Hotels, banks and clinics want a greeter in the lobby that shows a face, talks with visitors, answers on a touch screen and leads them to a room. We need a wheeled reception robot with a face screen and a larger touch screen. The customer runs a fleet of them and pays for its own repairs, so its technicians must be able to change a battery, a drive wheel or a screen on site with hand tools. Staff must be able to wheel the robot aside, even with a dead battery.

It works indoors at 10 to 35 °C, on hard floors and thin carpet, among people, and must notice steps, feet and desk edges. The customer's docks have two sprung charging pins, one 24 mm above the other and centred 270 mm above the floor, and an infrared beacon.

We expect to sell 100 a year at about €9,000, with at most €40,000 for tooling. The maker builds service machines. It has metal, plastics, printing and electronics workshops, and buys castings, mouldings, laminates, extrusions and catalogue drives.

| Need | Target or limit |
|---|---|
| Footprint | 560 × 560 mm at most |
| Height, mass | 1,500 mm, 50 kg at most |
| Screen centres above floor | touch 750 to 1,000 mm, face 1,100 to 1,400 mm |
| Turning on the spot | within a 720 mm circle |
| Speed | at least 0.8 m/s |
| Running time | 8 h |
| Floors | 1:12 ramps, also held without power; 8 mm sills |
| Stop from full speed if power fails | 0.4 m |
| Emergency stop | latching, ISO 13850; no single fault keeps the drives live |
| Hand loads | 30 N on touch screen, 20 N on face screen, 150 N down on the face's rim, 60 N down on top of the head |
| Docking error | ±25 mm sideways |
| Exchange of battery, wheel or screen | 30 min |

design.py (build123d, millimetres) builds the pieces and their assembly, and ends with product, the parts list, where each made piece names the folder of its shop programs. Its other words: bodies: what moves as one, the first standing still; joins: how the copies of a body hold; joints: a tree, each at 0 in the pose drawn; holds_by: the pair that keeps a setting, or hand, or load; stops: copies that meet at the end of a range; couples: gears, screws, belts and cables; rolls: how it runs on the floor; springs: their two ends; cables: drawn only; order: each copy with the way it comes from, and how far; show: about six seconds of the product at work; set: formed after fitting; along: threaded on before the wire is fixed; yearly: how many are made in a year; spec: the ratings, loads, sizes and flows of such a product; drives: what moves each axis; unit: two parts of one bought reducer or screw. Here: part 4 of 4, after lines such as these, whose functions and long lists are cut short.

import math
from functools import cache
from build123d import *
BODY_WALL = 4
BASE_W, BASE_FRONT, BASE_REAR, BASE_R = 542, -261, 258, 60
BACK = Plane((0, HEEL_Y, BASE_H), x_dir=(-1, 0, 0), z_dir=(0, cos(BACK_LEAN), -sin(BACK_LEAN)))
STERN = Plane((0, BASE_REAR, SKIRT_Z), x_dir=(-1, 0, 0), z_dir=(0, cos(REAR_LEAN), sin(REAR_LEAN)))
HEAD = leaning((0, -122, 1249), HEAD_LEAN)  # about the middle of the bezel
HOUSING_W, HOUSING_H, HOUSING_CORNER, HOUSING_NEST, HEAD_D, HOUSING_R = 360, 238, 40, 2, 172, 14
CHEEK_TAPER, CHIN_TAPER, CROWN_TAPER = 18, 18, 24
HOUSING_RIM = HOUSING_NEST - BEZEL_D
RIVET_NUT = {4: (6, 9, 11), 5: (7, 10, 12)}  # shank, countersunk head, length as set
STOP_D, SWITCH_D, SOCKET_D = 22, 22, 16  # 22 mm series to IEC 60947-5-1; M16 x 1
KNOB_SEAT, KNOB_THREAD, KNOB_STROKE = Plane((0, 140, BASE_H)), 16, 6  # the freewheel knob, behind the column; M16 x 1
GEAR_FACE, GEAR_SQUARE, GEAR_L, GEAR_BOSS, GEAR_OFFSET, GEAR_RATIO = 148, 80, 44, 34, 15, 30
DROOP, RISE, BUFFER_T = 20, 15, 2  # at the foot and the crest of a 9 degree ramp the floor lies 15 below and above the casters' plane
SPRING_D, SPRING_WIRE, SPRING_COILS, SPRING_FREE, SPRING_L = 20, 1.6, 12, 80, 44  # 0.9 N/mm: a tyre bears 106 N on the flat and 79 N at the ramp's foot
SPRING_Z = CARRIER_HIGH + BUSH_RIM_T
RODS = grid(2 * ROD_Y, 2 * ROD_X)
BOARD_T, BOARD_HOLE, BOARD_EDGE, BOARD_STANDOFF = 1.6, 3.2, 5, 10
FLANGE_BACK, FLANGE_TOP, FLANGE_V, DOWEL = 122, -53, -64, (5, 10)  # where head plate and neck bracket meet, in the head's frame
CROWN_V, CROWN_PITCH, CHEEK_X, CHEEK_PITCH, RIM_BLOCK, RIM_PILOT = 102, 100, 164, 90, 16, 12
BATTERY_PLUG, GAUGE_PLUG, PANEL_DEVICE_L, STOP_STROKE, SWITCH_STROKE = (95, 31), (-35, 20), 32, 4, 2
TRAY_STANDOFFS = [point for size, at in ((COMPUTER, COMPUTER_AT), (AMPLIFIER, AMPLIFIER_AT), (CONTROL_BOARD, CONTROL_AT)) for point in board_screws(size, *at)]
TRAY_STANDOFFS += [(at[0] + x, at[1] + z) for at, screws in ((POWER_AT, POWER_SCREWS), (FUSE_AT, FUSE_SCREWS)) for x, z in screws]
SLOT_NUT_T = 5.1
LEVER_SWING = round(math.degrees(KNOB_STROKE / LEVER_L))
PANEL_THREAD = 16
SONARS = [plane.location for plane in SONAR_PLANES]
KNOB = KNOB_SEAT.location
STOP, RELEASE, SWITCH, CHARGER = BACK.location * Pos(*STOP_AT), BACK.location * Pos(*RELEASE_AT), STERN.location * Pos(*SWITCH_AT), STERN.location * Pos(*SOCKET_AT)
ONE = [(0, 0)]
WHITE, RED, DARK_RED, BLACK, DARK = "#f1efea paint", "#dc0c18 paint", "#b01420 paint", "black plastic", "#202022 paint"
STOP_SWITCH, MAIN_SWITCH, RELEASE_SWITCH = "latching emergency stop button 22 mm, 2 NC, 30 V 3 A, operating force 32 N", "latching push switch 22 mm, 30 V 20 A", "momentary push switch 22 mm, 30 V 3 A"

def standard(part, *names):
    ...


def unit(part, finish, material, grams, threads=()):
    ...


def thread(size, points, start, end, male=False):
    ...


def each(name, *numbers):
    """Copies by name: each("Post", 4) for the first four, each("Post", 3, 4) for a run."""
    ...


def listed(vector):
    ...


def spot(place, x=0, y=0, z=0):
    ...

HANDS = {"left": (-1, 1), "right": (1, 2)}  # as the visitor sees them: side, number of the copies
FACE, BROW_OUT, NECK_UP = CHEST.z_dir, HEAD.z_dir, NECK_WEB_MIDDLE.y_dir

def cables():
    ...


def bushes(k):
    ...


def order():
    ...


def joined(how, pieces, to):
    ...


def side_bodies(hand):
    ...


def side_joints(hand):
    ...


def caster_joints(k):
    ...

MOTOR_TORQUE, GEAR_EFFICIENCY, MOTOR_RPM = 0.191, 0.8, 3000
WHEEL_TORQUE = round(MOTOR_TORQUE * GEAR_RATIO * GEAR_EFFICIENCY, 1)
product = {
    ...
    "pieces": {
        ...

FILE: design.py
        "Release switch": unit(RELEASE_SWITCH, "chrome", "stainless steel 304", 30, thread(SWITCH_D, ONE, 0, -PANEL_THREAD, True)), "Release button": unit(RELEASE_SWITCH, "chrome", "stainless steel 304", 5),
        "Charge socket": unit("round panel socket M16 x 1, three poles, 60 V 7 A", "chrome", "zinc", 20, thread(SOCKET_D, ONE, 0, -PANEL_THREAD, True)),
        "Switch nut": unit("panel nut M22 x 1", BLACK, "PA6", 2, thread(STOP_D, ONE, 0, 4)),
        "Slot nut": unit("slot nut M5 for slot 6, with spring ball", "zinc steel", "mild steel S235", 3, thread(5, ONE, 0.3, SLOT_NUT_T)),
        "Crossbar washer": unit("large washer 5.3 x 15 x 1.2", "zinc steel", "mild steel S235", 1.5), "Cable clip": unit("open cable clip for slot 6, eye 24", BLACK, "PA6", 2),
        **{name: {**unit(f"countersunk rivet nut M{size}, knurled, grip 3 to 5", "zinc steel", "cold-heading steel C10C", grams, thread(size, ONE, -BODY_WALL - 1.5, -RIVET_NUT[size][2])), "set": True}
           for name, size, grams in (("Skirt rivet nut", 5, 2), ("Cover rivet nut", 4, 1.4))},
        "Screen washer": unit("large washer 4.3 x 12 x 1", "zinc steel", "mild steel S235", 0.8), "Neck sleeve": unit("steel spacer 6.6 x 10 x 4", "zinc steel", "mild steel S235", 1.4),
        "Ring lug": unit("angled ring lug M4, tinned", "tin", "copper", 1),
        "Grommet": unit("rubber grommet for a 36 mm hole", "black rubber", "rubber EPDM", 4),
        **standard("ISO7380 M3x6", "Board screw", "Cliff screw"), **standard("ISO7380 M3x10", "Spacer screw"), **standard("ISO7380 M4x8", "Driver screw", "Battery screw", "Bond screw"), **standard("ISO7380 M4x10", "Converter screw", "Head screen screw"),
        **standard("ISO7380 M4x16", "Hatch screw", "Chest screw", "Chest screen screw"),
        **standard("ISO7380 M5x8", "Caster screw", "Slot screw"), **standard("ISO7380 M5x10", "Foot screw", "Top screw"),
        **standard("ISO7380 M5x20", "Upright screw", "Skirt screw"), **standard("ISO7380 M5x35", "Crossbar screw"),
        **standard("ISO7380 M6x16", "Floor screw", "Deck screw", "Head screw"), **standard("ISO7380 M6x20", "Neck screw"), **standard("ISO4762 M5x14", "Gearhead screw", "Hub screw", "Wheel screw"),
        **standard("ISO4762 M5x16", "Motor screw"), **standard("ISO10642 M3x10", "Bezel screw"), **standard("ISO10642 M4x25", "Contact screw"), **standard("TAPPING 2.2x6.5", "Sonar screw"),
        **standard("TAPPING 2.9x9.5", "Speaker screw", "Microphone screw"), **standard("TAPPING 2.9x13", "Housing screw", "Hood screw"), **standard("TAPPING 2.9x16", "Camera screw"),
        **standard("ISO4035 M4", "Terminal nut"), **standard("ISO10511 M4", "Contact nut"), **standard("ISO7040 M8", "Locknut"),
        **standard("ISO7089 M4", "Contact washer"), **standard("ISO7089 M5", "Top washer"), **standard("ISO7089 M8", "Rod washer"), **standard(f"ISO2338 {DOWEL[0]}x{DOWEL[1]}", "Dowel"),
        **standard("CLINCH M4", "Small clinch nut"), **standard("CLINCH M5", "Deck clinch nut"), **standard("CLINCH M6", "Neck clinch nut"), **standard(f"STANDOFF M3x{BOARD_STANDOFF}", "Board standoff"),
    },
    "bodies": {"frame": ["Chassis plate-1"], **side_bodies("left"), **side_bodies("right"), "mushroom": ["Stop mushroom-1"], "button": ["Switch button-1"], "release button": ["Release button-1"], "knob": ["Freewheel knob-1"],
               **{f"fork {k}": [f"Caster fork-{k}"] for k in range(1, 5)}, **{f"caster {k}": [f"Caster wheel-{k}"] for k in range(1, 5)}},
    "joins": [  # the screws of drive units, rods, casters and head flange, which clamp only metal, go in with medium threadlocker, for which no join stands
        *joined("weld", each("Caster bridge", 4), "Chassis plate-1"),  # MIG fillets along the outer faces of the feet
        *joined("glue", each("Pinion", 2), each("Motor rotor", 2)),  # retaining compound; the flat carries the torque
        *joined("press", bushes(1), "Motor carrier-1"), *joined("press", bushes(2), "Motor carrier-2"),
        *joined("press", each("Small clinch nut", 2) + each("Deck clinch nut", 2), "Deck-1"), *joined("press", each("Board standoff", len(TRAY_STANDOFFS)), "Tray-1"),
        *joined("press", each("Neck clinch nut", 4), "Top plate-1"), *joined("press", each("Neck clinch nut", 5, 7) + each("Dowel", 2), "Neck bracket-1"),
        *joined("clamp", each("Cable clip", 2), "Crossbar-1"), *joined("clamp", each("Cable clip", 3, 4), "Crossbar-2"),
        *joined("stake", each("Skirt rivet nut", 6) + each("Cover rivet nut", 16), "Body-1"),
        *joined("glue", [*each("Sonar holder", len(SONARS)), *each("Torso speaker ring", 2), "Left leaf-1", "Right leaf-1"], "Body-1"),
        *joined("glue", [*each("Microphone port", 4), "Camera ring-1", "Sensor carrier-1", "Chest border-1"], "Chest panel-1"), *joined("glue", each("Port mesh", 4), each("Microphone port", 4)),
        *joined("glue", [*each("Speaker disc", 2), *each("Head speaker ring", 2), "Crown block-1", *each("Cheek block", 2)], "Head housing-1"), ["Battery pad-1", "Battery bracket-2", "glue"],
        ["Mask tape-1", "Chest display-1", "glue"], ["Chest mask-1", "Mask tape-1", "glue"],  # the mask's rim only lies on the panel, so that it comes out with its screen
        ["Head mask-1", "Head bezel-1", "glue"], ["Neck cover-1", "Chest panel-1", "glue"],  # double-sided tape, which peels off for service
    ],
    "joints": [*side_joints("left"), *side_joints("right"), *(joint for k in range(1, 5) for joint in caster_joints(k)),
               {"name": "stop button", "type": "slide", "on": "frame", "moves": "mushroom", "at": listed(STOP.position), "axis": listed(-BACK.z_dir), "range": [0, STOP_STROKE], "holds_by": ["Stop mushroom-1", "Stop button-1"]},
               {"name": "main switch", "type": "slide", "on": "frame", "moves": "button", "at": listed(SWITCH.position), "axis": listed(-STERN.z_dir), "range": [0, SWITCH_STROKE], "holds_by": ["Switch button-1", "Main switch-1"]},
               {"name": "brake release", "type": "slide", "on": "frame", "moves": "release button", "at": listed(RELEASE.position), "axis": listed(-BACK.z_dir), "range": [0, SWITCH_STROKE], "holds_by": "hand"},
               {"name": "freewheel", "type": "slide", "on": "frame", "moves": "knob", "at": listed(KNOB.position), "axis": [0, 0, 1], "range": [0, KNOB_STROKE], "holds_by": ["Freewheel knob-1", "Freewheel guide-1"]}],
    "stops": [*({"joint": f"{hand} suspension", "at": -DROOP, "between": [f"Bush-{k}", f"Buffer-{k}"]} for hand, (_, k) in HANDS.items()),
              *({"joint": f"{hand} suspension", "at": RISE, "between": [f"Bush-{k + 4}", f"Spring guide-{k}"]} for hand, (_, k) in HANDS.items()),
              *({"joint": "stop button", "at": end, "between": ["Stop mushroom-1", "Stop button-1"]} for end in (0, STOP_STROKE)),
              *({"joint": "main switch", "at": end, "between": ["Switch button-1", "Main switch-1"]} for end in (0, SWITCH_STROKE)),
              *({"joint": "freewheel", "at": end, "between": ["Freewheel knob-1", "Freewheel guide-1"]} for end in (0, KNOB_STROKE)),
              *({"joint": "brake release", "at": end, "between": ["Release button-1", "Release switch-1"]} for end in (0, SWITCH_STROKE))],
    "springs": [{"copy": f"Spring-{k}", "from": ["frame", [x, y, SPRING_Z + SPRING_L]], "to": ["left carrier" if x < 0 else "right carrier", [x, y, SPRING_Z]]} for k, (x, y) in enumerate(RODS, 1)],
    "couples": [*({"follows": f"{hand} rotor", "drive": f"{hand} wheel", "ratio": -GEAR_RATIO, "between": [f"Pinion-{k}", f"Output shaft-{k}"], "unit": True} for hand, (_, k) in HANDS.items()),
                *({"follows": f"{hand} brake lever", "drive": "freewheel", "ratio": LEVER_SWING / KNOB_STROKE, "cable": True} for hand, (_, k) in HANDS.items())],
    "drives": [{"joint": f"{hand} wheel", "by": [f"Motor stator-{k}", f"Motor rotor-{k}"], "rated": WHEEL_TORQUE, "peak": 2 * WHEEL_TORQUE, "speed": MOTOR_RPM * 6 / GEAR_RATIO, "brake": True} for hand, (_, k) in HANDS.items()],
    "rolls": {"along": [0, -1, 0], "wheels": [*([f"{hand} wheel", f"Tyre-{k}"] for hand, (_, k) in HANDS.items()), *([f"caster {k}", f"Caster wheel-{k}"] for k in range(1, 5))]},

    # Rails
    #   25.6 V, 20 A: battery with its own fuse, to the power board (F1 20 A), and from there through the main switch. Socket and docking contacts each charge it at 29.2 V, 3 A,
    #   ahead of the switch, through a fuse and a diode of their own (F3, F5): it charges while it is off, and the bare contacts are dead off the dock.
    #   25.6 V, 15 A peak: F6 and the relays K1 and K2 in series, to the two motor drivers. Each coil runs through its own contact of the stop button and a transistor
    #   of the controller's. K4, on K2's channel, fills the drivers' capacitors through 22 ohm and F8, and opens once K2 has closed: either channel alone isolates the drives.
    #   The controller reads both channels and the rail behind each relay; after a stop it closes them only on a reset at the screen, K1 first, and goes on only if the rail
    #   behind each open relay has stayed dead. The screens stay on. A charger's plug in the socket opens the return of all four coils, and the freewheel knob their feed.
    #   25.6 V, 0.35 A: relay K3 frees the two spring-applied brakes, and either channel drops them. They stop the robot from 0.9 m/s in 0.33 m, with 84 N at the floor
    #   (a friction of 0.4), and hold it on 9 degrees. To wheel it by hand, the release button frees them while it is held, also with the main switch off (F7);
    #   with the battery flat or out, the freewheel knob holds them open by two cables.
    #   12 V, 10 A: converter, fed through F2, to the fuse board: controller board and depth sensors 1 A, each screen 2 A, computer 3 A, amplifier 3 A.
    #   5 V, 0.2 A: regulator of the controller board, to encoders, sonars, cliff sensors and dock eyes. The computer's USB and microphone ports feed camera and microphones.
    #   The return is tied to tray and tower by a plated screw hole of the power board, and by a green lead from that screw to a lug on a bare spot of the chassis plate.
    # Guards
    #   The depth sensors behind the chest see steps and feet on a strip 1.2 m wide or more, out to 0.58 m ahead of the casters; with one frame's delay the robot stands in 0.39 m.
    #   Those on the stern do the same astern, and the level one sees desk tops and ranges the walls. It turns on the spot only over floor that they have seen, at 45 degrees a second.
    #   The controller also cuts the drives if a sensor falls silent, a cliff sensor loses the floor, or a jolt or a rise of the motors' current tells of a touch.
    # Leads
    #   Each motor: phases and Hall sensors to its driver, black 7 mm; the driver's supply, red 6 mm, and its speed, direction, brake and current lines, grey 4 mm, from the controller board.
    #   Each brake: brown 4 mm to the power board, and a black 5 mm pull cable to the freewheel knob. Each encoder: grey 4 mm to the controller board. To it also the battery's gauge,
    #   blue 3 mm, and four grey looms, which go on from plug to plug: the depth sensors; the front sonars; the rear sonars and dock eyes; the cliff sensors.
    #   The depth sensors' loom carries 12 V and ends in a JST PH plug; the 5 V leads end in JST XH plugs, so that neither fits the other's socket.
    #   The leads of the stop and release buttons carry the battery's 25.6 V and end in Molex Micro-Fit 3.0 plugs, whose sockets take no sensor's plug.
    #   Stop button (four cores), release button and freewheel knob: yellow to the power board, which is joined to the controller board by yellow 5 mm; that to the computer by blue 4 mm.
    #   12 V: red 6 mm (1.5 mm2) to the fuse board, red 5 mm (0.75 mm2) from it. Screens: video with touch, black 5 mm. Camera, microphones and amplifier: 4 mm to the computer.
    #   Loudspeakers: two cores, white 4 mm, from the amplifier. There is no fan.
    "cables": cables(),
    # Service: the battery is drawn out by its handle through the stern's door, once the rear bracket is off. The hatch opens on the five boards, the fuses and the plug
    # of every lead that belongs to body, chest or head; camera and microphone board come out through the window in the breast, with a short driver.
    # The chest screen, unscrewed through the hatch, comes out forward with its mask and bares the chest screws.
    # With the robot on blocks, a wheel comes off from below: its hub screw is undone with an angled key, and wheel and hub slide 24 outward and drop through the plate.
    # With the leads unplugged, the two pull cables unhooked through the door, and the six skirt screws and the four top screws out, the body lifts off with top plate,
    # chest and head, and leaves the drives open.
    # The rods' floor screws are tightened only once the carriers slide on them, and the top screws, through the access holes, once the neck screws have drawn
    # the top plate up to the roof; the leads go in as their ends do
    "order": order(),
    "show": [{"move": {"roll": 700}, "seconds": 2}, {"light": True, "seconds": 0.5},
             {"move": {"left suspension": 0.8 * RISE, "right suspension": 0.8 * RISE}, "seconds": 0.5}, {"move": {"left suspension": 0, "right suspension": 0}, "seconds": 0.5},
             {"move": {f"swivel {k}": 180 for k in range(1, 5)}, "seconds": 0.7}, {"move": {"roll": 0}, "seconds": 2}],
    "spec": {"grams": 49000, "volts": 25.6, "watts": 60, "run_hours": 8, "size": [BASE_W, None, 1360],
             "loads": [{"on": "Chest display-1", "newtons": 30, "way": listed(-FACE)}, {"on": "Head display-1", "newtons": 20, "way": listed(-BROW_OUT)},
                       {"on": "Head bezel-1", "newtons": 150, "way": [0, 0, -1]}, {"on": "Head housing-1", "newtons": 60, "way": [0, 0, -1], "at": listed(spot(HEAD.location * Pos(0, HOUSING_H / 2, HOUSING_RIM) * Rot(-CROWN_TAPER, 0, 0), z=-RIM_BLOCK))},
                       *({"joint": f"{hand} wheel", "newton_metres": 2 * WHEEL_TORQUE} for hand in HANDS)]},
}
